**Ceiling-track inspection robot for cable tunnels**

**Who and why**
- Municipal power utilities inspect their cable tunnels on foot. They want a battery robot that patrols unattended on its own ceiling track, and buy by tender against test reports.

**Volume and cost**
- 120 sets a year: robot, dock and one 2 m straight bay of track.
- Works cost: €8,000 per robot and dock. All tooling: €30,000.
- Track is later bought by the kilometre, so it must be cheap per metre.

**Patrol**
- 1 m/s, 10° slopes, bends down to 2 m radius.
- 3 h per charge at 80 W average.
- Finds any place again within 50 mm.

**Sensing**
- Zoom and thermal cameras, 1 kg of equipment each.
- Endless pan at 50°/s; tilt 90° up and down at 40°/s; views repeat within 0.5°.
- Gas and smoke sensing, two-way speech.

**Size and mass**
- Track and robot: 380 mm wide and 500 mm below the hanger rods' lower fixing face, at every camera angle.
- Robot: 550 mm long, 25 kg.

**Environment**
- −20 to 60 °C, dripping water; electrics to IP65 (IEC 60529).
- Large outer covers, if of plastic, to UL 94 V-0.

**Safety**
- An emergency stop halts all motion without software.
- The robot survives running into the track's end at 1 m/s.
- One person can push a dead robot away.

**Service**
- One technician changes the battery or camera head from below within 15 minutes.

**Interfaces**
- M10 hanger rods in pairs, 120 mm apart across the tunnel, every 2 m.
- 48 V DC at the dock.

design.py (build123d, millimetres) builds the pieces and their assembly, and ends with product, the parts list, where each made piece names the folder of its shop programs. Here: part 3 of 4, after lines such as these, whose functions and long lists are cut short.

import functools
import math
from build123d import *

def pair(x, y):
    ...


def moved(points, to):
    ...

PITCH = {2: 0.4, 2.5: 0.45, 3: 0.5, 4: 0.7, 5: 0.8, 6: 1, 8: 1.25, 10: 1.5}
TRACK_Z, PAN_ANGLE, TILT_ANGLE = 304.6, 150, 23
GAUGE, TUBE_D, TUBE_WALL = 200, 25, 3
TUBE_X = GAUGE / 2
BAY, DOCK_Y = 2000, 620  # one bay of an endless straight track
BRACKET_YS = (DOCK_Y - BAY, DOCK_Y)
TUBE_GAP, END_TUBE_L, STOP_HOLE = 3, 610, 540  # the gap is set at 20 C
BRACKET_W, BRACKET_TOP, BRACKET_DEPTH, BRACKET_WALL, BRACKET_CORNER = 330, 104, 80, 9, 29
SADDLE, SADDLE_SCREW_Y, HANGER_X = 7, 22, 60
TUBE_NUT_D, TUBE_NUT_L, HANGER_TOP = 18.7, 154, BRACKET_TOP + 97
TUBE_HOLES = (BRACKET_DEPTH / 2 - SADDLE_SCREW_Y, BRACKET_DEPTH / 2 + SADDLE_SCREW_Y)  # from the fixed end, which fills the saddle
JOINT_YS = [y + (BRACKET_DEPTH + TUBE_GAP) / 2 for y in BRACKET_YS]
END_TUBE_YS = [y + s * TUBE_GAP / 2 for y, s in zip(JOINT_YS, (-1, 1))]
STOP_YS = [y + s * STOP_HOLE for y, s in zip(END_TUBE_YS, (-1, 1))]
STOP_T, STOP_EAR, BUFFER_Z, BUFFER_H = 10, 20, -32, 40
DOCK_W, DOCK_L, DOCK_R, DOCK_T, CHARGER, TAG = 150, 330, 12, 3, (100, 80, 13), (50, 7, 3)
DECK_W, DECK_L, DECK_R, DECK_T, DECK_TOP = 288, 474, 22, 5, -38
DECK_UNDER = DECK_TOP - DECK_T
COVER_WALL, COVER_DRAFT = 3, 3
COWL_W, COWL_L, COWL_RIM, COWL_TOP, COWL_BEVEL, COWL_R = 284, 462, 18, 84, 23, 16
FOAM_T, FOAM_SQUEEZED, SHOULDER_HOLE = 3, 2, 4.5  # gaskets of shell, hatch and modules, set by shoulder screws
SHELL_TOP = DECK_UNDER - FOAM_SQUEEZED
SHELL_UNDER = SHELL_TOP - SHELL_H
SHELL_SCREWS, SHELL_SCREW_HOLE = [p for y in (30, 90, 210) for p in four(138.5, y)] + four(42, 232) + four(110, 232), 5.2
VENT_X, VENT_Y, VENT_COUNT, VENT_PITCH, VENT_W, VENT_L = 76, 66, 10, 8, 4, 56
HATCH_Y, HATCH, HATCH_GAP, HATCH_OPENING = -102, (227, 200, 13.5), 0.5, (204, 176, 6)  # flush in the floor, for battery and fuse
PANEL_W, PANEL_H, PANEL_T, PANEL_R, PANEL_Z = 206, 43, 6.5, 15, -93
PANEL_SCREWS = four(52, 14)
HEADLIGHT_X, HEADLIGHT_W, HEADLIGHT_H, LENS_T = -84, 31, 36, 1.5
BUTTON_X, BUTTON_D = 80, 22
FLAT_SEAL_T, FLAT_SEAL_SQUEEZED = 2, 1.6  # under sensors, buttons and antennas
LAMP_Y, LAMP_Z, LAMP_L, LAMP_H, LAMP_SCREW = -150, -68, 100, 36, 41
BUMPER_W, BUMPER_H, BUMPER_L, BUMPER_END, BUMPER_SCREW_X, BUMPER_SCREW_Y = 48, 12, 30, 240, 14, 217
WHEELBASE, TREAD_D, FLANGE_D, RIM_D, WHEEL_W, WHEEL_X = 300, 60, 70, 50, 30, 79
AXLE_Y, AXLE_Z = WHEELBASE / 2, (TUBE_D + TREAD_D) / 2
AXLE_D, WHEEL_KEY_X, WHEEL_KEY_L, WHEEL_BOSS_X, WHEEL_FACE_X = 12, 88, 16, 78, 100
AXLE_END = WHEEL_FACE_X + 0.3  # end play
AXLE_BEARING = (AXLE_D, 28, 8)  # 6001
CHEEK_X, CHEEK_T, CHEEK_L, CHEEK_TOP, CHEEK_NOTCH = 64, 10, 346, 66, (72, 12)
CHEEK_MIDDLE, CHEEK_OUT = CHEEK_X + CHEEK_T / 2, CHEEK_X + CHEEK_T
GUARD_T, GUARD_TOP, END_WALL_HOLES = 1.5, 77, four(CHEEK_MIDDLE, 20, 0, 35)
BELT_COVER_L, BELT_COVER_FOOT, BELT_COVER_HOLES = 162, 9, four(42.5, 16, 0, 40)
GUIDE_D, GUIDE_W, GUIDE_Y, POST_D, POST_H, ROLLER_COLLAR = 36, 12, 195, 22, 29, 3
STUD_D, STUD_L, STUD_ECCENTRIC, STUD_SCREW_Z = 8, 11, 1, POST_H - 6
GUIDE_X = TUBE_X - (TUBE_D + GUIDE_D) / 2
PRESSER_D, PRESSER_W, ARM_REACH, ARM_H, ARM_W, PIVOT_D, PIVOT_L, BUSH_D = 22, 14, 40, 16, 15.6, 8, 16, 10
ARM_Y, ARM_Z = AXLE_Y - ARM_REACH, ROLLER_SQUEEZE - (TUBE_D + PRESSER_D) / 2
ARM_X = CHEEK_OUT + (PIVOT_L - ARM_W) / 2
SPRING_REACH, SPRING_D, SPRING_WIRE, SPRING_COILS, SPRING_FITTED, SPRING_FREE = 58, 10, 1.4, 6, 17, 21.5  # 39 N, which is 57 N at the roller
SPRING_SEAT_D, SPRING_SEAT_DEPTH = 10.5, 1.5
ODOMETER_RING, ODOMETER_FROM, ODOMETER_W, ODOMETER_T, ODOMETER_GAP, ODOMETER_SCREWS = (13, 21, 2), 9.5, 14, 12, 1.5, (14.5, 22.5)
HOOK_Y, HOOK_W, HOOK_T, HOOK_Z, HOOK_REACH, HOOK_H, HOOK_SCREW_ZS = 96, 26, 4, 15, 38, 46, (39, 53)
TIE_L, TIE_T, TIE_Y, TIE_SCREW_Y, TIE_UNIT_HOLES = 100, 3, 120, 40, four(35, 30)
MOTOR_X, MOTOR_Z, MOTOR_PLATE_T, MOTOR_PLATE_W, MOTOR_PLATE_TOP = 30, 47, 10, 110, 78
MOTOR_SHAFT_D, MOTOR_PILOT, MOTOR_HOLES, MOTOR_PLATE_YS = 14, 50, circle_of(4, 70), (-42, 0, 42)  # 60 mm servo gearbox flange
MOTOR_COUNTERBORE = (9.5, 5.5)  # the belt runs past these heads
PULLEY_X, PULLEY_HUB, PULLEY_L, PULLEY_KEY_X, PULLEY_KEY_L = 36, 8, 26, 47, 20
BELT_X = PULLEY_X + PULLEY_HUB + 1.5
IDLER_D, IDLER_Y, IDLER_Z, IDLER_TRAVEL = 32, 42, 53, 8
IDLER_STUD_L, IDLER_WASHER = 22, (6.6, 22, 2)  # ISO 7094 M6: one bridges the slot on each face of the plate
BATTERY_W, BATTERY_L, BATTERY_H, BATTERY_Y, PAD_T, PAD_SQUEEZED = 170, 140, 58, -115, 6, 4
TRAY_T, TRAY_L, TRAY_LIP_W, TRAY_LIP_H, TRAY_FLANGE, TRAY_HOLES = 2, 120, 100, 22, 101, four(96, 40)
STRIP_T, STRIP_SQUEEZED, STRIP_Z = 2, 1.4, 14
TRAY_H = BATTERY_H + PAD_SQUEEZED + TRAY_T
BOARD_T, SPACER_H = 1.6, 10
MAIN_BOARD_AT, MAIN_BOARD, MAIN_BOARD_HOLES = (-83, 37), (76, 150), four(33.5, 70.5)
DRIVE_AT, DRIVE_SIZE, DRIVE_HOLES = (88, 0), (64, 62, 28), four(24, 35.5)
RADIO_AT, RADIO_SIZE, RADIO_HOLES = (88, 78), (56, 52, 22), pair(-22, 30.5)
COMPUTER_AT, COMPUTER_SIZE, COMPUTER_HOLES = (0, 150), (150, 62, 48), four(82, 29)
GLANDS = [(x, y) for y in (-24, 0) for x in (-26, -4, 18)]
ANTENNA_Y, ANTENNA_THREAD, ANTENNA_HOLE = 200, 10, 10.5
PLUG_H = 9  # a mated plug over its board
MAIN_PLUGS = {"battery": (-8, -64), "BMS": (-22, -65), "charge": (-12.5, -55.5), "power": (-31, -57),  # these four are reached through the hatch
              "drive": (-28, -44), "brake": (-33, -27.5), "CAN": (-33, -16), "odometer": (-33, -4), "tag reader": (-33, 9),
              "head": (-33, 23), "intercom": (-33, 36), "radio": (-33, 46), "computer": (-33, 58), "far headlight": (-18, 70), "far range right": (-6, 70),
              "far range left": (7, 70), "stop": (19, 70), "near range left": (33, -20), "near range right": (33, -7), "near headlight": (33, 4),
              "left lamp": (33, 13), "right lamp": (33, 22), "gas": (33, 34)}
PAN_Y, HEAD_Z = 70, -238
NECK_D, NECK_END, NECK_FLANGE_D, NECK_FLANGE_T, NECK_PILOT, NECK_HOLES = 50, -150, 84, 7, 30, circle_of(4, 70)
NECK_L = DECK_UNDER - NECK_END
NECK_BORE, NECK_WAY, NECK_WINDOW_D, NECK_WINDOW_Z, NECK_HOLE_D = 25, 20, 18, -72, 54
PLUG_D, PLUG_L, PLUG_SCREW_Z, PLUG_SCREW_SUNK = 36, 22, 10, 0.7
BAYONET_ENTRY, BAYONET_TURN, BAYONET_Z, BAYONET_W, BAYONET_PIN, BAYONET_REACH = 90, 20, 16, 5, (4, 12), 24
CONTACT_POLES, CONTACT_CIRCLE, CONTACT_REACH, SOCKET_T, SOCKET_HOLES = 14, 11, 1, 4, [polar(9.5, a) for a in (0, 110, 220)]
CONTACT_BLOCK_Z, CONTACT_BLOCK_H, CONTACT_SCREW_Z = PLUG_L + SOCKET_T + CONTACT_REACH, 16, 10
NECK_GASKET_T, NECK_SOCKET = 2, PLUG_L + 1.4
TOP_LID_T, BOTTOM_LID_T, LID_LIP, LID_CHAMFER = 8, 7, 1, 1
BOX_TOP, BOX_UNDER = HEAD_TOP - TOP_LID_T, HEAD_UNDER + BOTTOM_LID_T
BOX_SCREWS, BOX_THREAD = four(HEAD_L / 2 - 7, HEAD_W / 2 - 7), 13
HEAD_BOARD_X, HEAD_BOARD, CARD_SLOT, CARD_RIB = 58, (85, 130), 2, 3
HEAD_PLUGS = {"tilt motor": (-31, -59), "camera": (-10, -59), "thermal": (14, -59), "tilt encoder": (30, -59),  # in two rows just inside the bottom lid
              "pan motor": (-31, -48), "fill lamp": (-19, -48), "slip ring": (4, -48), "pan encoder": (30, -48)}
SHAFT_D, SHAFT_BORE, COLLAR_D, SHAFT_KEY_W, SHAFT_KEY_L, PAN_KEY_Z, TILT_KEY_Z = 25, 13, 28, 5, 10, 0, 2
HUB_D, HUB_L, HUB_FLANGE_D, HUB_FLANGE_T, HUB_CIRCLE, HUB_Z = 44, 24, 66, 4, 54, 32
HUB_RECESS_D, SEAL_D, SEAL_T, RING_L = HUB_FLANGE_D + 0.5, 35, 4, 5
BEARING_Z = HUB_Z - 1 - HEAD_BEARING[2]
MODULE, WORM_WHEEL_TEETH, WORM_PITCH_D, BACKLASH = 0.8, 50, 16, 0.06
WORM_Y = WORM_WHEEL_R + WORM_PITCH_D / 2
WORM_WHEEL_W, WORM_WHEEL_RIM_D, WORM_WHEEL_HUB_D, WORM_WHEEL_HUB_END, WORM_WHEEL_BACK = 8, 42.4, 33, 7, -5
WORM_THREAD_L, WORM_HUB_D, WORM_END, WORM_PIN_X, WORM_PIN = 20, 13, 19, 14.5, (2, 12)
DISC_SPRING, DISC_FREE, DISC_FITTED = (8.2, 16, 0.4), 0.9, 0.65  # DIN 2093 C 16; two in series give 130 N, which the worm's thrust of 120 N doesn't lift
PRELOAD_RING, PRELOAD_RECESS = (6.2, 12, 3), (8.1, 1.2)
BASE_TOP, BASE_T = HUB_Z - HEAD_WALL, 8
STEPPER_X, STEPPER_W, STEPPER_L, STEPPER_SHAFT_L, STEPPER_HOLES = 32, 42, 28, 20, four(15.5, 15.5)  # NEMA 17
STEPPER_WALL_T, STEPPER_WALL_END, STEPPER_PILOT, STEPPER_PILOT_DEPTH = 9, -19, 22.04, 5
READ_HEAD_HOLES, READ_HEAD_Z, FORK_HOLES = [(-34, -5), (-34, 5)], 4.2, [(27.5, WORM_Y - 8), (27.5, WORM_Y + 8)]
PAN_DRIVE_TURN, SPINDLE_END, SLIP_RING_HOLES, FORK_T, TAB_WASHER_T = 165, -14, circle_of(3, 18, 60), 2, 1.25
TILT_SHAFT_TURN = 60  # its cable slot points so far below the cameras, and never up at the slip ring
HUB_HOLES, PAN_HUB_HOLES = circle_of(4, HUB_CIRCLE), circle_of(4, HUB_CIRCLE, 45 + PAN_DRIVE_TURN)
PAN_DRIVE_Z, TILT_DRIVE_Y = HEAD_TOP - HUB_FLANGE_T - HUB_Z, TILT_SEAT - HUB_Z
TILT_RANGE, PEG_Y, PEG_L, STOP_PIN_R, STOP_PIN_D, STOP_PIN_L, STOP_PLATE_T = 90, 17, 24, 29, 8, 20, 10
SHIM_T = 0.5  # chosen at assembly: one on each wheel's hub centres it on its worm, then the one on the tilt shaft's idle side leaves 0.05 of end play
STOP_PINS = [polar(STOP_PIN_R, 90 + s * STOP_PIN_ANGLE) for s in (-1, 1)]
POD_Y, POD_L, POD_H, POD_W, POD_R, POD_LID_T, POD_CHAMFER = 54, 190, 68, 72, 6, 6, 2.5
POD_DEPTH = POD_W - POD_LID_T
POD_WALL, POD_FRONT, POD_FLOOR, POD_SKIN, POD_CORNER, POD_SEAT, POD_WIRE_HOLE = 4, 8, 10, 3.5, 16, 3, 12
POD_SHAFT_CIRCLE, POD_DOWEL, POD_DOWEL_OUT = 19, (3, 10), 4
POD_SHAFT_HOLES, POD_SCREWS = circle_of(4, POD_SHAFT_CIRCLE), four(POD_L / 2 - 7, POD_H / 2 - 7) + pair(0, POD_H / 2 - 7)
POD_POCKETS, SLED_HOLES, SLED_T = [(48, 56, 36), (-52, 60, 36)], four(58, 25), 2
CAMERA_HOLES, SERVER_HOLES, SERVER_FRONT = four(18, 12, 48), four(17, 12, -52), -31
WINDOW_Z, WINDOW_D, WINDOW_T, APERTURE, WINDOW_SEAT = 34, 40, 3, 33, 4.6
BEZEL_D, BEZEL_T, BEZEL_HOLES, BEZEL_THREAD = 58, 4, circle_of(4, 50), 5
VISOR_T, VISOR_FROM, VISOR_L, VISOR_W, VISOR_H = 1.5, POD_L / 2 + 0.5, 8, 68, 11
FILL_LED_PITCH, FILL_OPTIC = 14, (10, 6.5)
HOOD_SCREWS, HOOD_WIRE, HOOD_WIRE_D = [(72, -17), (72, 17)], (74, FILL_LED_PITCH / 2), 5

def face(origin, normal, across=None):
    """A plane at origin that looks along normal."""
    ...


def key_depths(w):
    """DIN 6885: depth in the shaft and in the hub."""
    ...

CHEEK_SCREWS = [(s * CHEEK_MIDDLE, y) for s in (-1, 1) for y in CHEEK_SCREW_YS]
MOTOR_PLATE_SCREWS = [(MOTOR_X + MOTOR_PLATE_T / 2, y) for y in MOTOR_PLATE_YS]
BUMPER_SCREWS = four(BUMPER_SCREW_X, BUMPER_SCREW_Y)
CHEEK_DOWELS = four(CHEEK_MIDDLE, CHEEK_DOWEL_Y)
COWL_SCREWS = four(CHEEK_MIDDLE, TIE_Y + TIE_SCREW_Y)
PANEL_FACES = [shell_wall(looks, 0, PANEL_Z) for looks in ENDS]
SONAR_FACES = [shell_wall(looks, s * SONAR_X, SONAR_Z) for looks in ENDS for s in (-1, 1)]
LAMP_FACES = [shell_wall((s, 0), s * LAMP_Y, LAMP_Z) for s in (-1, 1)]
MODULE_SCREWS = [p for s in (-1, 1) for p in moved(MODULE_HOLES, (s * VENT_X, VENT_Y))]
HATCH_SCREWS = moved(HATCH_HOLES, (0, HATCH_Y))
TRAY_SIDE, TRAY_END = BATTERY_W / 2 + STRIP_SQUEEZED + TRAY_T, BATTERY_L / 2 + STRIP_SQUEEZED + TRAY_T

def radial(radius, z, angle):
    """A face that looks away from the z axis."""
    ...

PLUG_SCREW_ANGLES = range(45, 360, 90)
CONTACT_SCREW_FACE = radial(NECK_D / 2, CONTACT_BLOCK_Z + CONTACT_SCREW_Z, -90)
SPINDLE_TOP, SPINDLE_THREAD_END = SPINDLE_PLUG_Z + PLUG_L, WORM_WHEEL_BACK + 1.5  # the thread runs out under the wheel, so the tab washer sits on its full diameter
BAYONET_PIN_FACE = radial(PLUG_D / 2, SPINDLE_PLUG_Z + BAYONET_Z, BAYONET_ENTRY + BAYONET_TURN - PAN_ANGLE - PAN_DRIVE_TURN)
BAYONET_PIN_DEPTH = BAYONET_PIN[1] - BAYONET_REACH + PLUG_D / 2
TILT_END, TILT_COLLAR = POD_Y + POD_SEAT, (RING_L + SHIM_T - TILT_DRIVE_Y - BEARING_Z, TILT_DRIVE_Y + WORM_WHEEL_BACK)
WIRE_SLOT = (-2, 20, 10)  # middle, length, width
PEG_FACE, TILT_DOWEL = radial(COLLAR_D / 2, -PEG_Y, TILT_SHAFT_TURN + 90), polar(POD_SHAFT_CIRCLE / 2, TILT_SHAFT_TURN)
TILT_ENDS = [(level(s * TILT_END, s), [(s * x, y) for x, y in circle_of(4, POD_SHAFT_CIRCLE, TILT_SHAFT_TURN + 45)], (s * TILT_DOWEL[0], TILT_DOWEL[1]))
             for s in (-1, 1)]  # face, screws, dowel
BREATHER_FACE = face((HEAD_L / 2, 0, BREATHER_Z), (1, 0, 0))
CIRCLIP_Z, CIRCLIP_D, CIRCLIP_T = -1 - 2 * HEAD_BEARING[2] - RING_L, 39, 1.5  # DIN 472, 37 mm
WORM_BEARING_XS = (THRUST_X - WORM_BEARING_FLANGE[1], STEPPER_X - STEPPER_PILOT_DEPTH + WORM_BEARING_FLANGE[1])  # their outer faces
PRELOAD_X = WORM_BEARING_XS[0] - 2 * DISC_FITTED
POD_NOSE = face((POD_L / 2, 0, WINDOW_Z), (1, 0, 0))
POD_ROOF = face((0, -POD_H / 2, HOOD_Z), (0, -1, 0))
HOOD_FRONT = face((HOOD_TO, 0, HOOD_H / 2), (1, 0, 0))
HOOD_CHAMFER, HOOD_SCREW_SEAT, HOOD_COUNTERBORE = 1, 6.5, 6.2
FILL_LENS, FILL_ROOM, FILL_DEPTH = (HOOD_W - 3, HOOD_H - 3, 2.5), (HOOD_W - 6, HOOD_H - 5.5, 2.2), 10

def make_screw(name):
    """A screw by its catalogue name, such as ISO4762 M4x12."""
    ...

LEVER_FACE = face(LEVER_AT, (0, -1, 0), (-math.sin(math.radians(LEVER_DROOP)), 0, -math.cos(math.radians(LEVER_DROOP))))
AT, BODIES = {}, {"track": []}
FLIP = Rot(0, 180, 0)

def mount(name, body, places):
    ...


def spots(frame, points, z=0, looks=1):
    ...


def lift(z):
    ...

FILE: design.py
def key_on(shaft, d, z, w):
    return shaft * radial(d / 2 - key_depths(w)[0], z, 0).location


def bearing(name, inner, outer, place):
    mount(f"{name} inner ring", inner, place)
    mount(f"{name} outer ring", outer, place)


ROBOT = lift(TRACK_Z)
HEAD = ROBOT * Pos(0, PAN_Y, HEAD_Z) * Rot(0, 0, PAN_ANGLE)
PODS = HEAD * Rot(0, TILT_ANGLE, 0)


def across(x, y, z, side=1):
    """On the robot, looking across the track to a side, with x up."""
    return ROBOT * face((side * x, y, z), (side, 0, 0), (0, 0, 1)).location


SIDES = (-1, 1)
CORNERS = [(f"{end} {hand}", side, s) for end, s in (("near", -1), ("far", 1)) for hand, side in (("left", -1), ("right", 1))]

# ---- Track
def tube_from(y, side, s):
    """Runs from its fixed end toward +y or -y, with its holes outward."""
    return ROBOT * face((side * TUBE_X, y, 0), (0, 0, side * s), (side, 0, 0)).location


mount("Track tube", "track", [tube_from(JOINT_YS[1] - TUBE_GAP / 2, side, -1) for side in SIDES])
mount("End tube", "track", [tube_from(y, side, s) for y, s in zip(END_TUBE_YS, SIDES) for side in SIDES])
mount("Joint screw", "track", [across(TUBE_X + TUBE_D / 2, END_TUBE_YS[1] + y, 0, side) for side in SIDES for y in TUBE_HOLES])  # the last tube has no bracket of its own
for y in (*JOINT_YS, *[y - s * (TUBE_HOLES[0] + TUBE_GAP / 2) for y, s in zip(STOP_YS, SIDES)]):
    x = TUBE_X + (TUBE_D - TUBE_NUT_D) / 2 - TUBE_WALL
    mount("Tube nut", "track", [ROBOT * face((side * x, y, 0), (0, math.copysign(1, y), 0), (side, 0, 0)).location for side in SIDES])
for y in BRACKET_YS:
    frame = ROBOT * Pos(0, y, 0)
    mount("Track bracket", "track", frame * Rot(0, 0, 180))  # the casting's gate lies away from the tag
    mount("Saddle screw", "track", [across(BRACKET_W / 2, y + s * SADDLE_SCREW_Y, 0, side) for side in SIDES for s in SIDES])
    mount("Hanger screw", "track", spots(frame, pair(HANGER_X, 0), BRACKET_TOP - BRACKET_WALL, -1))
    mount("Coupling nut", "track", spots(frame, pair(HANGER_X, 0), BRACKET_TOP + (DOCK_T if y == DOCK_Y else 0)))
    mount("Hanger rod", "track", spots(frame, pair(HANGER_X, 0), HANGER_TOP))
    mount("Tag", "track", frame * face((0, BRACKET_DEPTH / 2, BRACKET_TOP - BRACKET_WALL / 2), (0, 1, 0)).location)
DOCK = ROBOT * Pos(0, DOCK_Y, BRACKET_TOP)
mount("Dock plate", "track", DOCK)
mount("Charge transmitter", "track", spots(DOCK, [(0, TIE_Y)], 0, -1))
mount("Dock screw", "track", spots(DOCK, moved(TIE_UNIT_HOLES, (0, TIE_Y)), DOCK_T))
mount("Tag", "track", spots(DOCK, [(0, -TIE_Y)], 0, -1))
for y, s in zip(STOP_YS, (1, -1)):
    frame = ROBOT * face((0, y - s * STOP_T / 2, 0), (0, s, 0), (-s, 0, 0)).location
    mount("End stop", "track", frame)
    mount("Buffer", "track", spots(frame, [(0, BUFFER_Z)], STOP_T))
    mount("Tube plug", "track", [ROBOT * face((side * TUBE_X, y - s * (END_TUBE_L - STOP_HOLE), 0), (0, -s, 0)).location for side in SIDES])
    mount("End stop screw", "track", [across(TUBE_X + STOP_EAR, y, 0, side) for side in SIDES])

# ---- Frame
mount("Deck", "carriage", ROBOT * lift(DECK_UNDER))
mount("Cheek", "carriage", [ROBOT * face((side * CHEEK_X, 0, 0), (side, 0, 0), (0, side, 0)).location for side in SIDES])
mount("Cheek dowel", "carriage", spots(ROBOT, CHEEK_DOWELS, DECK_UNDER))
mount("Frame screw", "carriage", spots(ROBOT, CHEEK_SCREWS + MOTOR_PLATE_SCREWS + BUMPER_SCREWS, DECK_UNDER, -1))
mount("Bumper", "carriage", [ROBOT * Rot(0, 0, turn) * Pos(0, BUMPER_SCREW_Y, DECK_TOP) for turn in (180, 0)])
for name, wall, screws in (*[("End wall", face((0, s * CHEEK_L / 2, 0), (0, s, 0), (-s, 0, 0)), END_WALL_HOLES) for s in SIDES],
                           ("Belt cover", face((CHEEK_OUT, 0, 0), (1, 0, 0)), BELT_COVER_HOLES)):
    mount(name, "carriage", ROBOT * wall.location)
    mount("Guard screw", "carriage", spots(ROBOT * wall.location, screws, GUARD_T))
for s, unit in zip(SIDES, ("Tag reader", "Charge receiver")):
    frame = ROBOT * Pos(0, s * TIE_Y, CHEEK_TOP)
    mount("Tie plate", "carriage", frame)
    mount(unit, "carriage", frame * lift(TIE_T))
    mount("Unit screw", "carriage", spots(frame, TIE_UNIT_HOLES, 0, -1))
    mount("Tie screw", "carriage", spots(frame, [(side * CHEEK_MIDDLE, -s * TIE_SCREW_Y) for side in SIDES], TIE_T))
mount("Cowl post", "carriage", spots(ROBOT, COWL_SCREWS, CHEEK_TOP + TIE_T))

# ---- Travel drive
GEARBOX = across(MOTOR_X, 0, MOTOR_Z)
MOTOR_PLATE = ROBOT * face((MOTOR_X, 0, 0), (1, 0, 0)).location
mount("Motor plate", "carriage", MOTOR_PLATE)
mount("Gearmotor", "carriage", GEARBOX)
mount("Gearmotor shaft", "gearmotor shaft", GEARBOX)
mount("Brake lever", "brake lever", GEARBOX * LEVER_FACE.location)
mount("Release switch", "carriage", AT["Brake lever"][0])
mount("Gearmotor screw", "carriage", spots(GEARBOX, MOTOR_HOLES, MOTOR_PLATE_T - MOTOR_COUNTERBORE[1]))
mount("Belt", "carriage", MOTOR_PLATE * lift(BELT_X - MOTOR_X))
for pulley, body, y, z, d, w in (("Pulley", "near axle", -AXLE_Y, AXLE_Z, AXLE_D, 4), ("Pulley", "far axle", AXLE_Y, AXLE_Z, AXLE_D, 4),
                                 ("Motor pulley", "gearmotor shaft", 0, MOTOR_Z, MOTOR_SHAFT_D, 5)):
    mount(pulley, body, across(PULLEY_X, y, z))
    mount(f"{pulley} key", body, key_on(across(0, y, z), d, PULLEY_KEY_X, w))
    mount("Pulley set screw", body, across(PULLEY_X, y, z) * radial(d / 2 - key_depths(w)[0] + w + 5, PULLEY_HUB / 2, 0).location)
for end, s in (("near", -1), ("far", 1)):
    mount("Axle", f"{end} axle", across(0, s * AXLE_Y, AXLE_Z))
    idler = across(MOTOR_X + MOTOR_PLATE_T, s * IDLER_Y, IDLER_Z)
    mount("Idler stud", "carriage", idler * lift(IDLER_WASHER[2]))
    mount("Idler roller", f"{end} idler", AT["Idler stud"][-1])
    mount("Idler washer", "carriage", [idler, idler * lift(-MOTOR_PLATE_T) * FLIP])
    mount("Idler nut", "carriage", idler * lift(-MOTOR_PLATE_T - IDLER_WASHER[2]) * FLIP)

# ---- At each corner: wheel, pressure roller, guide roller and catch hook
for corner, side, s in CORNERS:
    axle, hub = f"{corner.split()[0]} axle", across(0, s * AXLE_Y, AXLE_Z, side)
    bearing("Axle bearing", axle, "carriage", hub * lift(CHEEK_OUT - AXLE_BEARING[2]))
    mount("Axle spacer", axle, hub * lift(CHEEK_OUT))
    mount("Wheel key", axle, key_on(hub, AXLE_D, WHEEL_KEY_X, 4))
    mount("Wheel hub", axle, hub * lift(WHEEL_X))
    mount("Tyre", axle, hub * lift(WHEEL_X))
    mount("Wheel washer", axle, hub * lift(AXLE_END))
    mount("Wheel screw", axle, hub * lift(AXLE_END + 1.2))
    mount("Pressure arm", f"{corner} arm", ROBOT * face((side * (ARM_X + ARM_W / 2) - s * ARM_W / 2, s * ARM_Y, ARM_Z), (s, 0, 0), (0, s, 0)).location)
    mount("Arm bush", f"{corner} arm", across(ARM_X + ARM_W - 15, s * ARM_Y, ARM_Z, side))
    mount("Pivot screw", "carriage", across(CHEEK_OUT + PIVOT_L, s * ARM_Y, ARM_Z, side))
    mount("Pressure stud", f"{corner} arm", across(ARM_X + ARM_W, s * AXLE_Y, ARM_Z, side))
    mount("Pressure roller", f"{corner} pressure roller", AT["Pressure stud"][-1])
    mount("Pressure spring", "carriage", ROBOT * Pos(side * (ARM_X + ARM_W / 2), s * (ARM_Y + SPRING_REACH), DECK_TOP - SPRING_SEAT_DEPTH))
    post = ROBOT * Pos(side * GUIDE_X, s * (GUIDE_Y + STUD_ECCENTRIC), DECK_TOP) * Rot(0, 0, 90 * s)
    mount("Roller post", "carriage", post)
    mount("Post screw", "carriage", post * lift(-DECK_T) * FLIP)
    mount("Stud set screw", "carriage", post * radial(STUD_D / 2 + 8, STUD_SCREW_Z, 0).location)
    mount("Guide stud", "carriage", post * Pos(-STUD_ECCENTRIC, 0, POST_H))
    mount("Guide roller", f"{corner} guide roller", AT["Guide stud"][-1])
    hook = ROBOT * face((side * CHEEK_OUT, s * HOOK_Y, HOOK_Z), (side, 0, 0), (0, side, 0)).location
    mount("Catch hook", "carriage", hook)
    mount("Hook screw", "carriage", spots(hook, [(0, z - HOOK_Z) for z in HOOK_SCREW_ZS], HOOK_T))
ODOMETER = across(ARM_X + ARM_W, ARM_Y, ARM_Z, -1)
mount("Odometer", "far left arm", ODOMETER)
mount("Odometer screw", "far left arm", spots(ODOMETER, [(0, y) for y in ODOMETER_SCREWS], ODOMETER_T))
mount("Odometer ring", "far left pressure roller", ODOMETER * Pos(0, ARM_REACH, ROLLER_COLLAR - ODOMETER_RING[2]))

# ---- Under the deck
UNDER = ROBOT * lift(DECK_UNDER)
TRAY = UNDER * Pos(0, BATTERY_Y, -TRAY_H)
MAIN_BOARD_PLACE = UNDER * Pos(*MAIN_BOARD_AT, -SPACER_H) * FLIP
mount("Battery tray", "carriage", TRAY)
mount("Battery", "carriage", TRAY * lift(TRAY_T))
mount("Battery strip", "carriage", [TRAY * Rot(0, 0, turn) * face((wall - TRAY_T, 0, STRIP_Z), (-1, 0, 0)).location
                                    for turn, wall in zip(range(0, 360, 90), 2 * (TRAY_SIDE, TRAY_END))])
mount("Battery pad", "carriage", TRAY * lift(TRAY_H - PAD_T))
mount("Tray screw", "carriage", spots(TRAY, TRAY_HOLES, TRAY_H - TRAY_T, -1))
mount("Main board", "carriage", MAIN_BOARD_PLACE)
mount("Board spacer", "carriage", spots(MAIN_BOARD_PLACE, MAIN_BOARD_HOLES, -SPACER_H))
mount("Board screw", "carriage", spots(MAIN_BOARD_PLACE, MAIN_BOARD_HOLES, BOARD_T))
for unit, at, mounting, screw in (("Servo drive", DRIVE_AT, DRIVE_HOLES, "Board screw"), ("Radio", RADIO_AT, RADIO_HOLES, "Board screw"), ("Computer", COMPUTER_AT, COMPUTER_HOLES, "Tray screw")):
    frame = UNDER * Pos(*at, 0) * FLIP
    mount(unit, "carriage", frame)
    mount(screw, "carriage", spots(frame, [(-x, y) for x, y in mounting], 2))
mount("Gland", "carriage", spots(ROBOT, GLANDS, DECK_TOP))
SQUEEZED, FOAM = lift((FLAT_SEAL_SQUEEZED - FLAT_SEAL_T) / 2), lift((FOAM_SQUEEZED - FOAM_T) / 2)
mount("Antenna seal", "carriage", spots(ROBOT * SQUEEZED, pair(0, -ANTENNA_Y), DECK_TOP))
mount("Antenna", "carriage", spots(ROBOT, pair(0, -ANTENNA_Y), DECK_TOP + FLAT_SEAL_SQUEEZED))
mount("Antenna nut", "carriage", spots(UNDER, pair(0, -ANTENNA_Y), 0, -1))
NECK = ROBOT * Pos(0, PAN_Y, NECK_END)
mount("Neck", "carriage", NECK)
mount("Neck gasket", "carriage", NECK * lift((PLUG_L + NECK_SOCKET - NECK_GASKET_T) / 2))
mount("Neck screw", "carriage", spots(NECK, NECK_HOLES, NECK_L - NECK_FLANGE_T, -1))
mount("Head plug", "carriage", NECK * lift(CONTACT_BLOCK_Z))
mount("Contact set screw", "carriage", NECK * CONTACT_SCREW_FACE.location * lift(NECK_BORE / 2 - 2 + 12 - NECK_D / 2))
mount("Plug screw", "carriage", [NECK * radial(NECK_D / 2 - PLUG_SCREW_SUNK, PLUG_SCREW_Z, angle).location for angle in PLUG_SCREW_ANGLES])

# ---- Covers, and what the shell carries
mount("Cowl", "carriage", ROBOT)
mount("Cowl washer", "carriage", spots(ROBOT, COWL_SCREWS, COWL_TOP))
mount("Cowl screw", "carriage", spots(ROBOT, COWL_SCREWS, COWL_TOP + 1))
mount("Shell", "carriage", ROBOT)
mount("Shell gasket", "carriage", ROBOT * lift(SHELL_TOP) * FOAM)
mount("Shell screw", "carriage", spots(ROBOT, SHELL_SCREWS, SHELL_TOP - COVER_WALL, -1))
FLOOR = ROBOT * lift(SHELL_UNDER + COVER_WALL)
mount("Neck seal", "carriage", FLOOR * Pos(0, PAN_Y, 0))
for s, unit in zip(SIDES, ("Gas module", "Intercom")):
    mount("Module gasket", "carriage", FLOOR * Pos(s * VENT_X, VENT_Y, 0) * FOAM)
    mount(unit, "carriage", FLOOR * Pos(s * VENT_X, VENT_Y, FOAM_SQUEEZED))
mount("Module screw", "carriage", spots(FLOOR, MODULE_SCREWS, -COVER_WALL, -1))
mount("Hatch frame", "carriage", FLOOR * Pos(0, HATCH_Y, 0))
mount("Hatch insert", "carriage", spots(FLOOR, HATCH_SCREWS, FOAM_SQUEEZED, -1))
mount("Hatch gasket", "carriage", FLOOR * Pos(0, HATCH_Y, 0) * FOAM)
mount("Hatch", "carriage", FLOOR * Pos(0, HATCH_Y, -COVER_WALL))
mount("Hatch screw", "carriage", spots(FLOOR, HATCH_SCREWS, -COVER_WALL, -1))
for wall, button in zip(PANEL_FACES, ("Power button", "Stop button")):
    frame = ROBOT * wall.location
    mount("End panel", "carriage", frame)
    mount("Panel screw", "carriage", spots(frame, PANEL_SCREWS, -COVER_WALL, -1))
    mount("Headlight lens", "carriage", frame * Pos(HEADLIGHT_X, 0, PANEL_T - LENS_T))
    mount("White lamp board", "carriage", frame * Pos(HEADLIGHT_X, 0, 1.2) * Rot(0, 0, 90))
    mount("Button seal", "carriage", frame * Pos(BUTTON_X, 0, PANEL_T) * SQUEEZED)
    mount(button, "carriage", frame * Pos(BUTTON_X, 0, PANEL_T + FLAT_SEAL_SQUEEZED))
    mount("Button nut", "carriage", spots(frame, [(BUTTON_X, 0)], -COVER_WALL, -1))
mount("Label", "carriage", AT["End panel"][0] * lift(PANEL_T))
for wall in SONAR_FACES:
    mount("Sensor seal", "carriage", ROBOT * wall.location * SQUEEZED)
    mount("Range sensor", "carriage", ROBOT * wall.location * lift(FLAT_SEAL_SQUEEZED))
    mount("Range sensor nut", "carriage", ROBOT * wall.location * lift(-COVER_WALL) * FLIP)
for wall in LAMP_FACES:
    mount("Lamp lens", "carriage", ROBOT * wall.location)
    mount("Green lamp board", "carriage", ROBOT * wall.location)
    mount("Lamp screw", "carriage", spots(ROBOT * wall.location, pair(LAMP_SCREW, 0), -COVER_WALL, -1))

# ---- Head: the pan wheel stands still on the spindle, and its worm walks round it
PAN_DRIVE = HEAD * lift(PAN_DRIVE_Z) * Rot(0, 0, PAN_DRIVE_TURN)
TILT_DRIVE = HEAD * face((0, -TILT_DRIVE_Y, 0), (0, -1, 0), (-1, 0, 0)).location
TILT_IDLE = HEAD * face((0, TILT_DRIVE_Y, 0), (0, 1, 0), (-1, 0, 0)).location
TILT_SHAFT = PODS * face((0, 0, 0), (0, -1, 0)).location * Rot(0, 0, -TILT_SHAFT_TURN)
mount("Head box", "head", HEAD)
mount("Breather", "head", HEAD * BREATHER_FACE.location)
for lid, frame, thickness in (("Top lid", HEAD * lift(BOX_TOP), TOP_LID_T), ("Bottom lid", HEAD * lift(BOX_UNDER) * FLIP, BOTTOM_LID_T)):
    mount(lid, "head", frame)
    mount("Head seal", "head", frame)
    mount("Lid screw", "head", spots(frame, BOX_SCREWS, thickness))
HEAD_BOARD_PLACE = HEAD * face((HEAD_BOARD_X + BOARD_T, 0, (BOX_TOP + BOX_UNDER) / 2), (-1, 0, 0), (0, -1, 0)).location
mount("Head board", "head", HEAD_BOARD_PLACE)
for frame, shaft, seal in ((PAN_DRIVE, "carriage", "Pan seal"), (TILT_DRIVE, "pods", "Tilt seal"), (TILT_IDLE, "pods", "Tilt seal")):
    mount("Bearing hub", "head", frame * lift(HUB_Z))
    mount("Hub screw", "head", spots(frame, HUB_HOLES, HUB_Z + HUB_FLANGE_T))
    mount(seal, "head", frame * lift(HUB_Z - 1))
    bearing("Head bearing", shaft, "head", frame * lift(BEARING_Z))
for axis, frame, wheel, shaft, key, angle in (("pan", PAN_DRIVE, PAN_DRIVE, "carriage", PAN_KEY_Z, 0),
                                              ("tilt", TILT_DRIVE, TILT_SHAFT * lift(TILT_DRIVE_Y), "pods", TILT_KEY_Z, TILT_ANGLE + TILT_SHAFT_TURN)):
    line = frame * face((0, WORM_Y, 0), (1, 0, 0), (0, -1, 0)).location
    worm = line * Rot(0, 0, -WORM_WHEEL_TEETH * angle)
    mount("Worm bracket", "head", frame)
    mount("Worm wheel", shaft, wheel)
    mount("Worm wheel key", shaft, key_on(wheel, SHAFT_D, key, SHAFT_KEY_W))
    mount("Encoder ring", shaft, wheel * lift(WORM_WHEEL_W / 2))
    mount("Encoder head", "head", frame)
    mount("Encoder screw", "head", spots(frame, READ_HEAD_HOLES, READ_HEAD_Z, -1))
    mount("Stepper", "head", line * lift(STEPPER_X) * FLIP)
    mount("Stepper shaft", f"{axis} worm", worm * lift(STEPPER_X) * Rot(180, 0, 0))
    mount("Stepper screw", "head", spots(line, STEPPER_HOLES, STEPPER_X - STEPPER_WALL_T, -1))
    mount("Worm", f"{axis} worm", worm)
    mount("Worm shaft", f"{axis} worm", worm)
    mount("Worm pin", f"{axis} worm", worm * radial(-WORM_PIN[1] / 2, WORM_PIN_X, 0).location)
    mount("Disc spring", f"{axis} worm", [worm * lift(WORM_BEARING_XS[0]) * FLIP, worm * lift(WORM_BEARING_XS[0] - 2 * DISC_FREE)])
    mount("Preload ring", f"{axis} worm", worm * lift(PRELOAD_X) * FLIP)
    mount("Worm nut", f"{axis} worm", worm * lift(PRELOAD_X - PRELOAD_RING[2]) * FLIP)
    bearing("Worm bearing", f"{axis} worm", "head", [line * lift(WORM_BEARING_XS[0]), line * lift(WORM_BEARING_XS[1]) * FLIP])
mount("Pan spindle", "carriage", PAN_DRIVE)
mount("Bayonet pin", "carriage", PAN_DRIVE * BAYONET_PIN_FACE.location * lift(-BAYONET_PIN_DEPTH))
mount("Head socket", "carriage", PAN_DRIVE * lift(SPINDLE_TOP))
mount("Slip ring plug", "carriage", PAN_DRIVE * lift(SPINDLE_TOP))
mount("Socket screw", "carriage", spots(PAN_DRIVE, SOCKET_HOLES, SPINDLE_TOP + 1.8))
bearing("Head bearing", "carriage", "head", PAN_DRIVE * lift(WORM_WHEEL_HUB_END + RING_L))
mount("Inner spacer", "carriage", PAN_DRIVE * lift(BEARING_Z - RING_L))
mount("Pan spacer", "carriage", PAN_DRIVE * lift(WORM_WHEEL_HUB_END + SHIM_T))
mount("Pan shim", "carriage", PAN_DRIVE * lift(WORM_WHEEL_HUB_END))
mount("Outer spacer", "head", PAN_DRIVE * lift(BEARING_Z - RING_L))
mount("Circlip", "head", PAN_DRIVE * lift(HUB_Z + CIRCLIP_Z))
mount("Tab washer", "carriage", PAN_DRIVE * lift(WORM_WHEEL_BACK) * Rot(180, 0, 0))
mount("Locknut", "carriage", PAN_DRIVE * lift(WORM_WHEEL_BACK - TAB_WASHER_T) * FLIP)
mount("Slip ring", "carriage", PAN_DRIVE * lift(SPINDLE_END))
mount("Slip ring rotor", "head", PAN_DRIVE * lift(SPINDLE_END))
mount("Slip ring screw", "carriage", spots(PAN_DRIVE, SLIP_RING_HOLES, SPINDLE_END - 2, -1))
mount("Slip ring fork", "head", PAN_DRIVE * lift(STEPPER_WALL_END - FORK_T))
mount("Fork screw", "head", spots(PAN_DRIVE, FORK_HOLES, STEPPER_WALL_END - FORK_T, -1))
mount("Tilt shaft", "pods", TILT_SHAFT)
mount("Tilt shim", "pods", [TILT_SHAFT * lift(z) for z in (TILT_DRIVE_Y + WORM_WHEEL_HUB_END, TILT_COLLAR[0] - SHIM_T)])
mount("Inner spacer", "pods", TILT_SHAFT * lift(TILT_COLLAR[0] - SHIM_T - RING_L))
mount("Tilt spacer", "pods", TILT_SHAFT * lift(TILT_DRIVE_Y + WORM_WHEEL_HUB_END + SHIM_T))
mount("Shaft grommet", "pods", TILT_SHAFT * radial(COLLAR_D / 2, WIRE_SLOT[0], 0).location)
mount("Stop peg", "pods", TILT_SHAFT * PEG_FACE.location * lift(-6))
mount("Pod dowel", "pods", [TILT_SHAFT * end.location * Pos(*dowel, POD_DOWEL_OUT - POD_DOWEL[1]) for end, _, dowel in TILT_ENDS])
mount("Stop plate", "head", TILT_IDLE * lift(BASE_TOP - STOP_PLATE_T))
mount("Stop sleeve", "head", spots(TILT_IDLE, STOP_PINS, BASE_TOP - STOP_PLATE_T, -1))
mount("Tilt stop", "head", spots(TILT_IDLE, STOP_PINS, BASE_TOP - STOP_PLATE_T - STOP_PIN_L, -1))

# ---- Pods
for housing, camera, window, s in (("Camera housing", "Zoom camera", "Glass window", 1), ("Thermal housing", "Thermal camera", "Germanium window", -1)):
    pod = PODS * face((0, s * POD_Y, 0), (0, s, 0)).location
    nose = pod * POD_NOSE.location
    mount(housing, "pods", pod)
    mount("Pod screw", "pods", spots(pod, POD_SHAFT_HOLES, POD_FLOOR))
    mount("Cable bush", "pods", pod * lift(POD_FLOOR))
    mount("Camera sled", "pods", pod * lift(POD_FLOOR))
    mount("Sled screw", "pods", spots(pod, SLED_HOLES, POD_FLOOR + SLED_T))
    mount(camera, "pods", pod * lift(POD_FLOOR + SLED_T))
    mount("Video server", "pods", pod * lift(POD_FLOOR + SLED_T) * Pos(POD_POCKETS[1][0], 0, 0))
    mount("Camera screw", "pods", spots(pod, CAMERA_HOLES + SERVER_HOLES, POD_FLOOR, -1))
    mount("Pod lid", "pods", pod * lift(POD_DEPTH))
    mount("Pod seal", "pods", pod * lift(POD_DEPTH))
    mount("Pod lid screw", "pods", spots(pod, POD_SCREWS, POD_W))
    mount("Window gasket", "pods", [nose * lift(z) for z in (-WINDOW_SEAT, -1)])
    mount(window, "pods", nose * lift(-(WINDOW_SEAT + WINDOW_T) / 2))
    mount("Bezel", "pods", nose)
    mount("Bezel screw", "pods", spots(nose, BEZEL_HOLES, BEZEL_T))
ROOF = AT["Camera housing"][0] * POD_ROOF.location
HOOD = ROOF * lift(VISOR_T)
mount("Lamp grommet", "pods", HOOD * Pos(*HOOD_WIRE, 0))
mount("Visor", "pods", ROOF)
mount("Lamp hood", "pods", HOOD)
mount("Hood screw", "pods", spots(HOOD, HOOD_SCREWS, HOOD_SCREW_SEAT))
mount("Fill lamp board", "pods", HOOD * HOOD_FRONT.location * lift(-FILL_DEPTH))
mount("Fill optic", "pods", spots(AT["Fill lamp board"][0], [(k * FILL_LED_PITCH, 0) for k in (-1, 0, 1)], BOARD_T))
mount("Fill lens", "pods", HOOD * HOOD_FRONT.location * lift(-LENS_T))

SCREWS = {
    "Saddle screw": "ISO4762 M5x65", "Joint screw": "ISO7380 M5x20", "End stop screw": "ISO7380 M5x20", "Hanger screw": "ISO10642 M10x25", "Hanger rod": "ROD M10x80",
    "Frame screw": "ISO10642 M5x16", "Post screw": "ISO10642 M5x12", "Unit screw": "ISO7380 M3x8", "Dock screw": "ISO7380 M3x8", "Tie screw": "ISO7380 M4x10",
    "Guard screw": "ISO7380 M3x6", "Gearmotor screw": "ISO4762 M5x12", "Pulley set screw": "ISO4026 M4x5", "Odometer screw": "ISO4762 M3x20",
    "Wheel screw": "ISO4762 M5x10", "Stud set screw": "ISO4026 M5x8", "Hook screw": "ISO4762 M5x12", "Tray screw": "ISO7380 M4x6",
    "Board screw": "ISO7380 M3x6", "Neck screw": "ISO4762 M5x12", "Plug screw": "ISO10642 M5x16", "Cowl screw": "ISO7380 M4x10",
    "Panel screw": "TAPPING 2.2x8", "Lamp screw": "TAPPING 2.9x9.5", "Lid screw": "ISO10642 M4x16",
    "Hub screw": "ISO10642 M4x16", "Encoder screw": "ISO4762 M3x20", "Stepper screw": "ISO4762 M3x12", "Contact set screw": "ISO4026 M4x12",
    "Socket screw": "ISO4762 M2x6", "Slip ring screw": "ISO4762 M2x6", "Fork screw": "ISO7380 M3x6", "Pod screw": "ISO4762 M3x12",
    "Sled screw": "ISO7380 M3x6", "Camera screw": "ISO7380 M3x6", "Pod lid screw": "ISO10642 M3x12", "Bezel screw": "ISO4762 M3x8",
    "Hood screw": "ISO4762 M3x12",
}
BLACK_SCREWS = ("Cowl screw", "Guard screw", "Unit screw", "Lid screw", "Hub screw", "Pod lid screw", "Bezel screw", "Hood screw")
SEALING_SCREWS = ("Frame screw", "Post screw", "Plug screw", "Lid screw", "Hub screw", "Pod lid screw")  # the O-ring under the head is not drawn
PATCHED_SCREWS = ("Cowl screw", "Stud set screw")  # beside ABS, which liquid thread lock would crack, or loosened to set a roller
DECK_SCREWS = ("Tray screw", "Board screw", "Neck screw")  # their threads go through the deck, which is the electrics' roof


def screw_name(name):
    lock = "" if SCREWS[name].startswith("TAPPING") else ", nylon patch" if name in PATCHED_SCREWS else ", thread lock"
    return SCREWS[name] + (", stainless A2, blackened" if name in BLACK_SCREWS else "") + lock + (", sealing head" if name in SEALING_SCREWS else " and thread sealant" if name in DECK_SCREWS else "")


def placed(name, shape=None):
    shape = shape or make_screw(SCREWS[name])
    return [place * shape for place in AT[name]]


# ================================================================ Words for the product's description

def copies(name, *numbers):
    return [f"{name}-{k}" for k in numbers or range(1, len(AT[name]) + 1)]


def place_of(copy):
    name, _, number = copy.rpartition("-")
    return AT[name][int(number) - 1]


def point(frame, *at):
    return [round(v, 3) for v in (frame * Pos(*at)).position]


def way_of(frame, way=(0, 0, 1)):
    return [round(v, 6) for v in (frame * Pos(*way)).position - frame.position]


def made(name, material, finish, **more):
    return {name: {"folder": name.lower().replace(" ", "_"), "material": material, "finish": finish, **more}}


def bought(names, what, finish=None, grams=None, **more):
    given = {key: value for key, value in dict(finish=finish, grams=grams, **more).items() if value}
    return {name: {"bought": what, **given} for name in names.split(", ")}


def female(d, points, z0, z1, pitch=None):
    return [{"male": False, "d": d, "pitch": pitch or PITCH[d], "from": [x, y, z0], "to": [x, y, z1]} for x, y in points]


def male(d, z0, z1, pitch=None):
    return [{"male": True, "d": d, "pitch": pitch or PITCH[d], "from": [0, 0, z0], "to": [0, 0, z1]}]


def cross_thread(d, z, r0, r1):
    return [{"male": False, "d": d, "pitch": PITCH[d], "from": [r0, 0, z], "to": [r1, 0, z]}]


def hinge(name, on, copy, **more):
    return {"name": name, "type": "hinge", "on": on, "moves": name, "at": point(place_of(copy), 0, 0, 0), "axis": way_of(place_of(copy)), **more}


def joined(first, second, how):
    return [[a, b, how] for a, b in zip(first, second if len(second) > 1 else second * len(first))]


def start(*names):
    return [{"put": list(names)}]


def put(name, *numbers, way=(0, 0, 1), travel=30, also=None, **more):
    """Steps for copies that come from a way given in their own coordinates; also: the other part of a unit."""
    steps = []
    for copy in copies(name, *numbers):
        step = {"put": [copy] + ([f"{also}-{copy.rpartition('-')[2]}"] if also else []), "from": way_of(place_of(copy), way), "travel": travel, **more}
        alike = [s for s in steps if s["from"] == step["from"] and not also]
        alike[0]["put"].append(copy) if alike else steps.append(step)
    return steps


def put_bearing(name, *numbers, **how):
    return put(f"{name} outer ring", *numbers, also=f"{name} inner ring", **how)


def group(name, steps, frame=None, way=(0, 0, 1), travel=30, **more):
    """Steps that are done aside, and the step that brings the group in."""
    return [{"group": name, "steps": steps}, {"put": [f"@{name}"], "from": way_of(frame or ROBOT, way), "travel": travel, **more}]


BELOW, BACK = (0, 0, -1), (-1, 0, 0)


def cheek_steps(k):
    return start(f"Cheek-{k}") + put_bearing("Axle bearing", k, k + 2)


def pulley_steps(k):
    return put("Pulley key", k) + put("Pulley", k, travel=80) + put("Pulley set screw", k)


def idler_steps(k):
    stud = start(f"Idler stud-{k}", f"Idler roller-{k}") + put("Idler washer", 2 * k - 1, way=BELOW)
    return group(f"idler {k}", stud, place_of(f"Idler stud-{k}")) + put("Idler washer", 2 * k, travel=12) + put("Idler nut", k, travel=12)


def worm_drive_steps(k):
    return (start(f"Worm bracket-{k}") + put_bearing("Worm bearing", 2 * k - 1, 2 * k, way=BELOW)
            + [{"put": [f"Worm-{k}"], "from": way_of(place_of(f"Worm bracket-{k}"), (0, 1, 0)), "travel": 30}] + put("Worm shaft", k, travel=70)
            + put("Worm pin", k, travel=14) + put("Disc spring", 2 * k - 1) + put("Disc spring", 2 * k, way=BELOW) + put("Preload ring", k) + put("Worm nut", k)
            + put("Stepper", k, way=BELOW, also="Stepper shaft") + put("Stepper screw", *range(4 * k - 3, 4 * k + 1), travel=14))


def encoder_steps(k):
    return put("Encoder head", k, way=BACK) + put("Encoder screw", 2 * k - 1, 2 * k)


def hub_steps(k):
    seal = put("Pan seal", way=BELOW) if k == 1 else put("Tilt seal", k - 1, way=BELOW)
    return start(f"Bearing hub-{k}") + seal + put_bearing("Head bearing", k, way=BELOW)


def pod_steps(k, housing, camera, window):
    each = lambda count: range(count * (k - 1) + 1, count * k + 1)
    steps = start(f"{housing}-1") + put("Window gasket", 2 * k - 1) + put(window) + put("Window gasket", 2 * k) + put("Bezel", k) + put("Bezel screw", *each(4))
    steps += put("Cable bush", k, travel=70)
    if k == 1:
        steps += put("Visor") + put("Lamp grommet") + group("fill lamp", start("Lamp hood-1") + put("Fill lamp board") + put("Fill optic") + put("Fill lens"), HOOD) + put("Hood screw")
    sled = start(f"Camera sled-{k}") + put(camera) + put("Video server", k) + put("Camera screw", *each(8))
    pod = place_of(f"{housing}-1")
    return (group(housing.lower(), steps, pod) + put("Pod screw", *each(4), travel=70) + group(f"{camera.lower()} on its sled", sled, pod, travel=70)
            + put("Sled screw", *each(4), travel=70) + group(f"pod lid {k}", start(f"Pod lid-{k}") + put("Pod seal", k, way=BELOW), pod) + put("Pod lid screw", *each(len(POD_SCREWS))))


def head_steps():
    """A throated wheel goes into mesh sideways: the pan wheel before its spindle, the tilt wheel by lifting it over the worm before the hubs go in."""
    spindle = start("Pan spindle-1") + put("Bayonet pin")
    pan = (start("Top lid-1") + put("Head seal", 1, way=BELOW)
           + group("pan hub", hub_steps(1) + put("Outer spacer", way=BELOW) + put("Inner spacer", 1, way=BELOW) + put_bearing("Head bearing", 4, way=BELOW)
                   + put("Circlip", way=BELOW), PAN_DRIVE)
           + group("pan worm drive", worm_drive_steps(1), PAN_DRIVE, BELOW, 50) + put("Hub screw", 1, 2, 3, 4) + put("Pan spacer", way=BELOW) + put("Pan shim", way=BELOW)
           + group("pan wheel", start("Worm wheel-1") + put("Encoder ring", 1), PAN_DRIVE, (0, -1, 0), 50) + group("spindle", spindle, PAN_DRIVE, travel=60)
           + put("Worm wheel key", 1, way=BACK) + put("Tab washer") + put("Locknut") + encoder_steps(1)
           + put("Slip ring", way=BELOW, also="Slip ring rotor") + put("Slip ring screw") + put("Slip ring fork", way=BELOW) + put("Fork screw")
           + put("Head socket", also="Slip ring plug") + put("Socket screw"))
    shaft = (start("Tilt shaft-1") + put("Pod dowel") + put("Shaft grommet") + put("Worm wheel key", 2)
             + group("tilt wheel", start("Worm wheel-2") + put("Encoder ring", 2), TILT_SHAFT, travel=55) + put("Tilt shim", 1, travel=45) + put("Tilt spacer", travel=45)
             + put("Tilt shim", 2, way=BELOW, travel=35) + put("Inner spacer", 2, way=BELOW, travel=35))
    over_worm = [way_of(TILT_DRIVE, move) for move in ((0, -2.5, 0), (0, 0, -16), (0, 2.5, 0), (0, 0, -110))]
    return (start("Head box-1") + put("Breather") + group("tilt worm drive", worm_drive_steps(2) + encoder_steps(2), HEAD, BELOW, 110)
            + group("tilt stops", start("Stop plate-1") + put("Stop sleeve") + put("Tilt stop", travel=40), HEAD, BELOW, 110)
            + [{"group": "tilt shaft", "steps": shaft}, {"put": ["@tilt shaft"], "path": over_worm}]
            + group("tilt hub", hub_steps(2), TILT_DRIVE, travel=40) + put("Hub screw", 5, 6, 7, 8) + group("idle hub", hub_steps(3), TILT_IDLE, travel=40)
            + put("Hub screw", 9, 10, 11, 12) + put("Stop peg") + group("pan unit", pan, HEAD, travel=70) + put("Lid screw", 1, 2, 3, 4) + put("Head board", way=(0, -1, 0), travel=140)
            + pod_steps(1, "Camera housing", "Zoom camera", "Glass window") + pod_steps(2, "Thermal housing", "Thermal camera", "Germanium window")
            + group("bottom lid", start("Bottom lid-1") + put("Head seal", 2, way=BELOW), HEAD, BELOW) + put("Lid screw", 5, 6, 7, 8))

def shell_steps():
    steps = (start("Shell-1") + group("hatch frame", start("Hatch frame-1") + put("Hatch insert"), travel=80) + put("Neck seal") + put("Module gasket", travel=80)
             + put("Gas module", travel=80) + put("Intercom", travel=80) + put("Module screw"))
    for k in (1, 2):
        panel = start(f"End panel-{k}") + put("White lamp board", k) + put("Headlight lens", k) + (put("Label") if k == 1 else [])
        steps += group(f"end panel {k}", panel, place_of(f"End panel-{k}"))
    return (steps + put("Panel screw") + put("Button seal") + put("Sensor seal")
            + put("Power button", travel=45) + put("Stop button", travel=45) + put("Button nut") + put("Range sensor")
            + put("Range sensor nut") + put("Green lamp board") + put("Lamp lens") + put("Lamp screw") + put("Shell gasket"))


def robot_steps():
    motor = (start("Gearmotor-1", "Gearmotor shaft-1", "Brake lever-1", "Release switch-1") + put("Motor pulley key") + put("Motor pulley") + put("Pulley set screw", 3)
             + put("Motor plate", travel=45) + put("Gearmotor screw"))
    steps = (start("Deck-1") + put("Gland") + group("left cheek", cheek_steps(1)) + put("Frame screw", 1, 2, 3, 4) + put("Cheek dowel", 1, 3, way=BELOW)
             + group("gearmotor", motor, travel=80) + put("Frame screw", 9, 10, 11)
             + group("near axle", start("Axle-1") + pulley_steps(1), way=(1, 0, 0), travel=50)
             + group("far axle", start("Axle-2") + pulley_steps(2), way=(1, 0, 0), travel=50)
             + idler_steps(1) + idler_steps(2)
             + [{"put": ["Belt-1"], "in_place": "wound"}]  # endless: laid on from the open side, then tightened by the idlers
             + group("right cheek", cheek_steps(2), way=(1, 0, 0), travel=50) + put("Frame screw", 5, 6, 7, 8) + put("Cheek dowel", 2, 4, way=BELOW))
    steps += put("Pressure spring")
    for k in (1, 2, 3, 4):
        roller = put("Pressure stud", k, also="Pressure roller")
        if k == 3:
            roller = (group("measuring wheel", start("Pressure stud-3", "Pressure roller-3") + put("Odometer ring", way=BELOW), ODOMETER)
                      + put("Odometer") + put("Odometer screw"))
        steps += group(f"pressure arm {k}", start(f"Pressure arm-{k}") + put("Arm bush", k) + roller)
    steps += put("Pivot screw") + put("Axle spacer") + put("Wheel key", travel=10)
    for k in (1, 2, 3, 4):
        steps += group(f"wheel {k}", start(f"Wheel hub-{k}") + put("Tyre", k), place_of(f"Tyre-{k}"))  # the tyre is moulded on
    steps += (put("Wheel washer") + put("Wheel screw") + put("Catch hook") + put("Hook screw") + put("End wall") + put("Belt cover") + put("Guard screw")
              + put("Roller post") + put("Post screw") + put("Guide stud", travel=12, also="Guide roller") + put("Stud set screw") + put("Bumper") + put("Frame screw", 12, 13, 14, 15)
              + put("Antenna seal") + put("Antenna") + put("Antenna nut"))
    for k, unit in ((1, "Tag reader"), (2, "Charge receiver")):
        steps += group(f"tie plate {k}", start(f"Tie plate-{k}") + put(unit) + put("Unit screw", *range(4 * k - 3, 4 * k + 1)))
    return (steps + put("Tie screw") + put("Cowl post") + put("Neck", way=BELOW) + put("Neck screw") + put("Head plug", way=BELOW, travel=50) + put("Contact set screw")
            + put("Board spacer") + put("Main board")
            + put("Servo drive") + put("Radio") + put("Computer") + put("Board screw") + put("Tray screw", 5, 6, 7, 8) + put("Battery pad", way=BELOW)
            + group("shell", shell_steps(), way=BELOW, travel=110) + put("Shell screw") + put("Cowl", travel=130) + put("Cowl washer") + put("Cowl screw")
            + group("battery", start("Battery tray-1") + put("Battery strip") + put("Battery", travel=70), way=BELOW, travel=90) + put("Tray screw", 1, 2, 3, 4)
            + put("Hatch gasket", way=BELOW) + put("Hatch", way=BELOW) + put("Hatch screw")
            + put("Neck gasket", way=BELOW) + group("head", head_steps(), way=BELOW, travel=40, turn={"at": point(NECK, 0, 0, 0), "axis": [0, 0, 1], "angle": -BAYONET_TURN})
            + put("Plug screw"))


def tube_steps(k):
    return (start(f"Track tube-{k}") + put("Tube nut", k, k + 2, travel=80) + put("End tube", k, k + 2, way=(0, 1, 0), travel=80) + put("Joint screw", 2 * k - 1, 2 * k)
            + put("Tube nut", k + 4, k + 6, travel=170))


def order():
    dock = start("Dock plate-1") + put("Charge transmitter") + put("Dock screw") + put("Tag", 3)
    return (tube_steps(1) + put("Track bracket", way=(1, 0, 0)) + put("Saddle screw", 1, 2, 5, 6, travel=70)
            + group("right tubes", tube_steps(2), way=BACK) + put("Saddle screw", 3, 4, 7, 8, travel=70)
            + put("Tag", 1, 2) + group("dock", dock) + put("Hanger screw") + put("Coupling nut") + put("Hanger rod")
            + group("near stop", start("End stop-1") + put("Buffer", 1, way=BELOW, travel=60), way=(0, -1, 0), travel=90) + put("End stop screw", 1, 2)
            + group("robot", robot_steps(), way=(0, 1, 0), travel=1500)
            + group("far stop", start("End stop-2") + put("Buffer", 2, way=BELOW, travel=60), way=(0, 1, 0), travel=90) + put("End stop screw", 3, 4) + put("Tube plug"))


# ================================================================ Cables
# Rails:
#   +24 V  battery (25.6 V, 20 A peak) -> main board, 15 A fuse, behind which the charge receiver feeds in 5 A at the dock;
#          behind a 4 A fuse: computer 0.7 A, converter 0.8 A, the head's 1 A, and the stop button
#   stop   +24 V through the stop button and the switch on the brake's release: the travel brake 0.3 A (1 A fuse), the coils of both relays, and the
#          precharges of drive and step, each behind a diode; the controller reads all three rails, and closes the relays only on charged capacitors
#   drive  +24 V through the first relay: servo drive 8 A (12 A peak)
#   step   +24 V through the second relay and a 2 A fuse, on a pole of its own in neck and slip ring: the four stepper bridges, 1.5 A
#   +12 V  main board, 2 A: radio, tag reader, odometer, gas module, intercom, four range sensors, four lamps
#   +12 V  head board, 1 A: both cameras with their video servers;  +3.3 V on each board: controller, bus drivers, encoders
#   lamp   head board, 0.94 A constant from +24 V: the fill lamp's 8 W, dimmed when the camera reports its pod hot
#   dock   48 V, 3.5 A from the tunnel's supply: charge transmitter
# The stop button cuts all three drives and drops the brake without any controller; cameras, computer and radio stay on.
# Travel motor and its encoder: servo drive, commanded over CAN. Brake and marker lamps: low-side switches on the main board.
# Steppers: a DRV8871 bridge for each winding on the head board, limited to 1 A. Their encoders: SSI to the head board. Sensors, BMS and head: RS-485.
# Video: each pod's lead brings 12 V and Ethernet to its video server, whose own lead feeds and reads the camera; both links, and the radio, have a port each on the computer.
# Speech: USB from the intercom to the computer. The power button enables the BMS and the charge receiver, through the main board.
# The pack has two leads, power and signal; both plug into the main board beside the hatch.
# On the main board only 12 V units share a kind of plug: each lead on 24 V, and the power button's, fits one socket alone.
# Cable ties, and the loops that let the shell down for service, are not drawn

def run(d, body, frame, corners):
    """Points and directions along straight runs between corners, rounded to a little over three diameters."""
    at = [Vector(point(frame, *c)) if not isinstance(c, Vector) else c for c in corners]
    ways = [(b - a).normalized() for a, b in zip(at, at[1:])]
    through = [(at[0], ways[0])]
    for corner, before, after in zip(at[1:], ways, ways[1:]):
        back = 3.15 * d * math.tan(math.radians(before.get_angle(after)) / 2)
        through += [(corner - before * back, before), (corner + after * back, after)]
    through.append((at[-1], ways[-1]))
    return [[body, [round(v, 2) for v in p], [round(v, 4) for v in w]] for p, w in through]


def cable(d, *corners, finish="black rubber", body="carriage", frame=ROBOT):
    return {"d": d, "finish": finish, "through": run(d, body, frame, corners)}


def from_main(plug, depth):
    """Down from a plug of the main board to a layer of the harness."""
    x, y = MAIN_BOARD_AT[0] - MAIN_PLUGS[plug][0], MAIN_BOARD_AT[1] + MAIN_PLUGS[plug][1]
    return (x, y, DECK_UNDER - SPACER_H - BOARD_T - PLUG_H), (x, y, depth)


def up_through(gland, depth, height=2):
    return (*GLANDS[gland], depth), (*GLANDS[gland], height)


def up_to(x, y, depth, unit):
    return (x, y, depth), (x, y, DECK_UNDER - unit[2])


def into(copy, end, back):
    """Along a wall fitting's axis, from inside the shell."""
    return Vector(point(place_of(copy), 0, 0, end - back)), Vector(point(place_of(copy), 0, 0, end))


def from_head(plug, x):
    u, v = HEAD_PLUGS[plug]
    z = (BOX_TOP + BOX_UNDER) / 2 + v
    return (HEAD_BOARD_X - PLUG_H, -u, z), (x, -u, z)
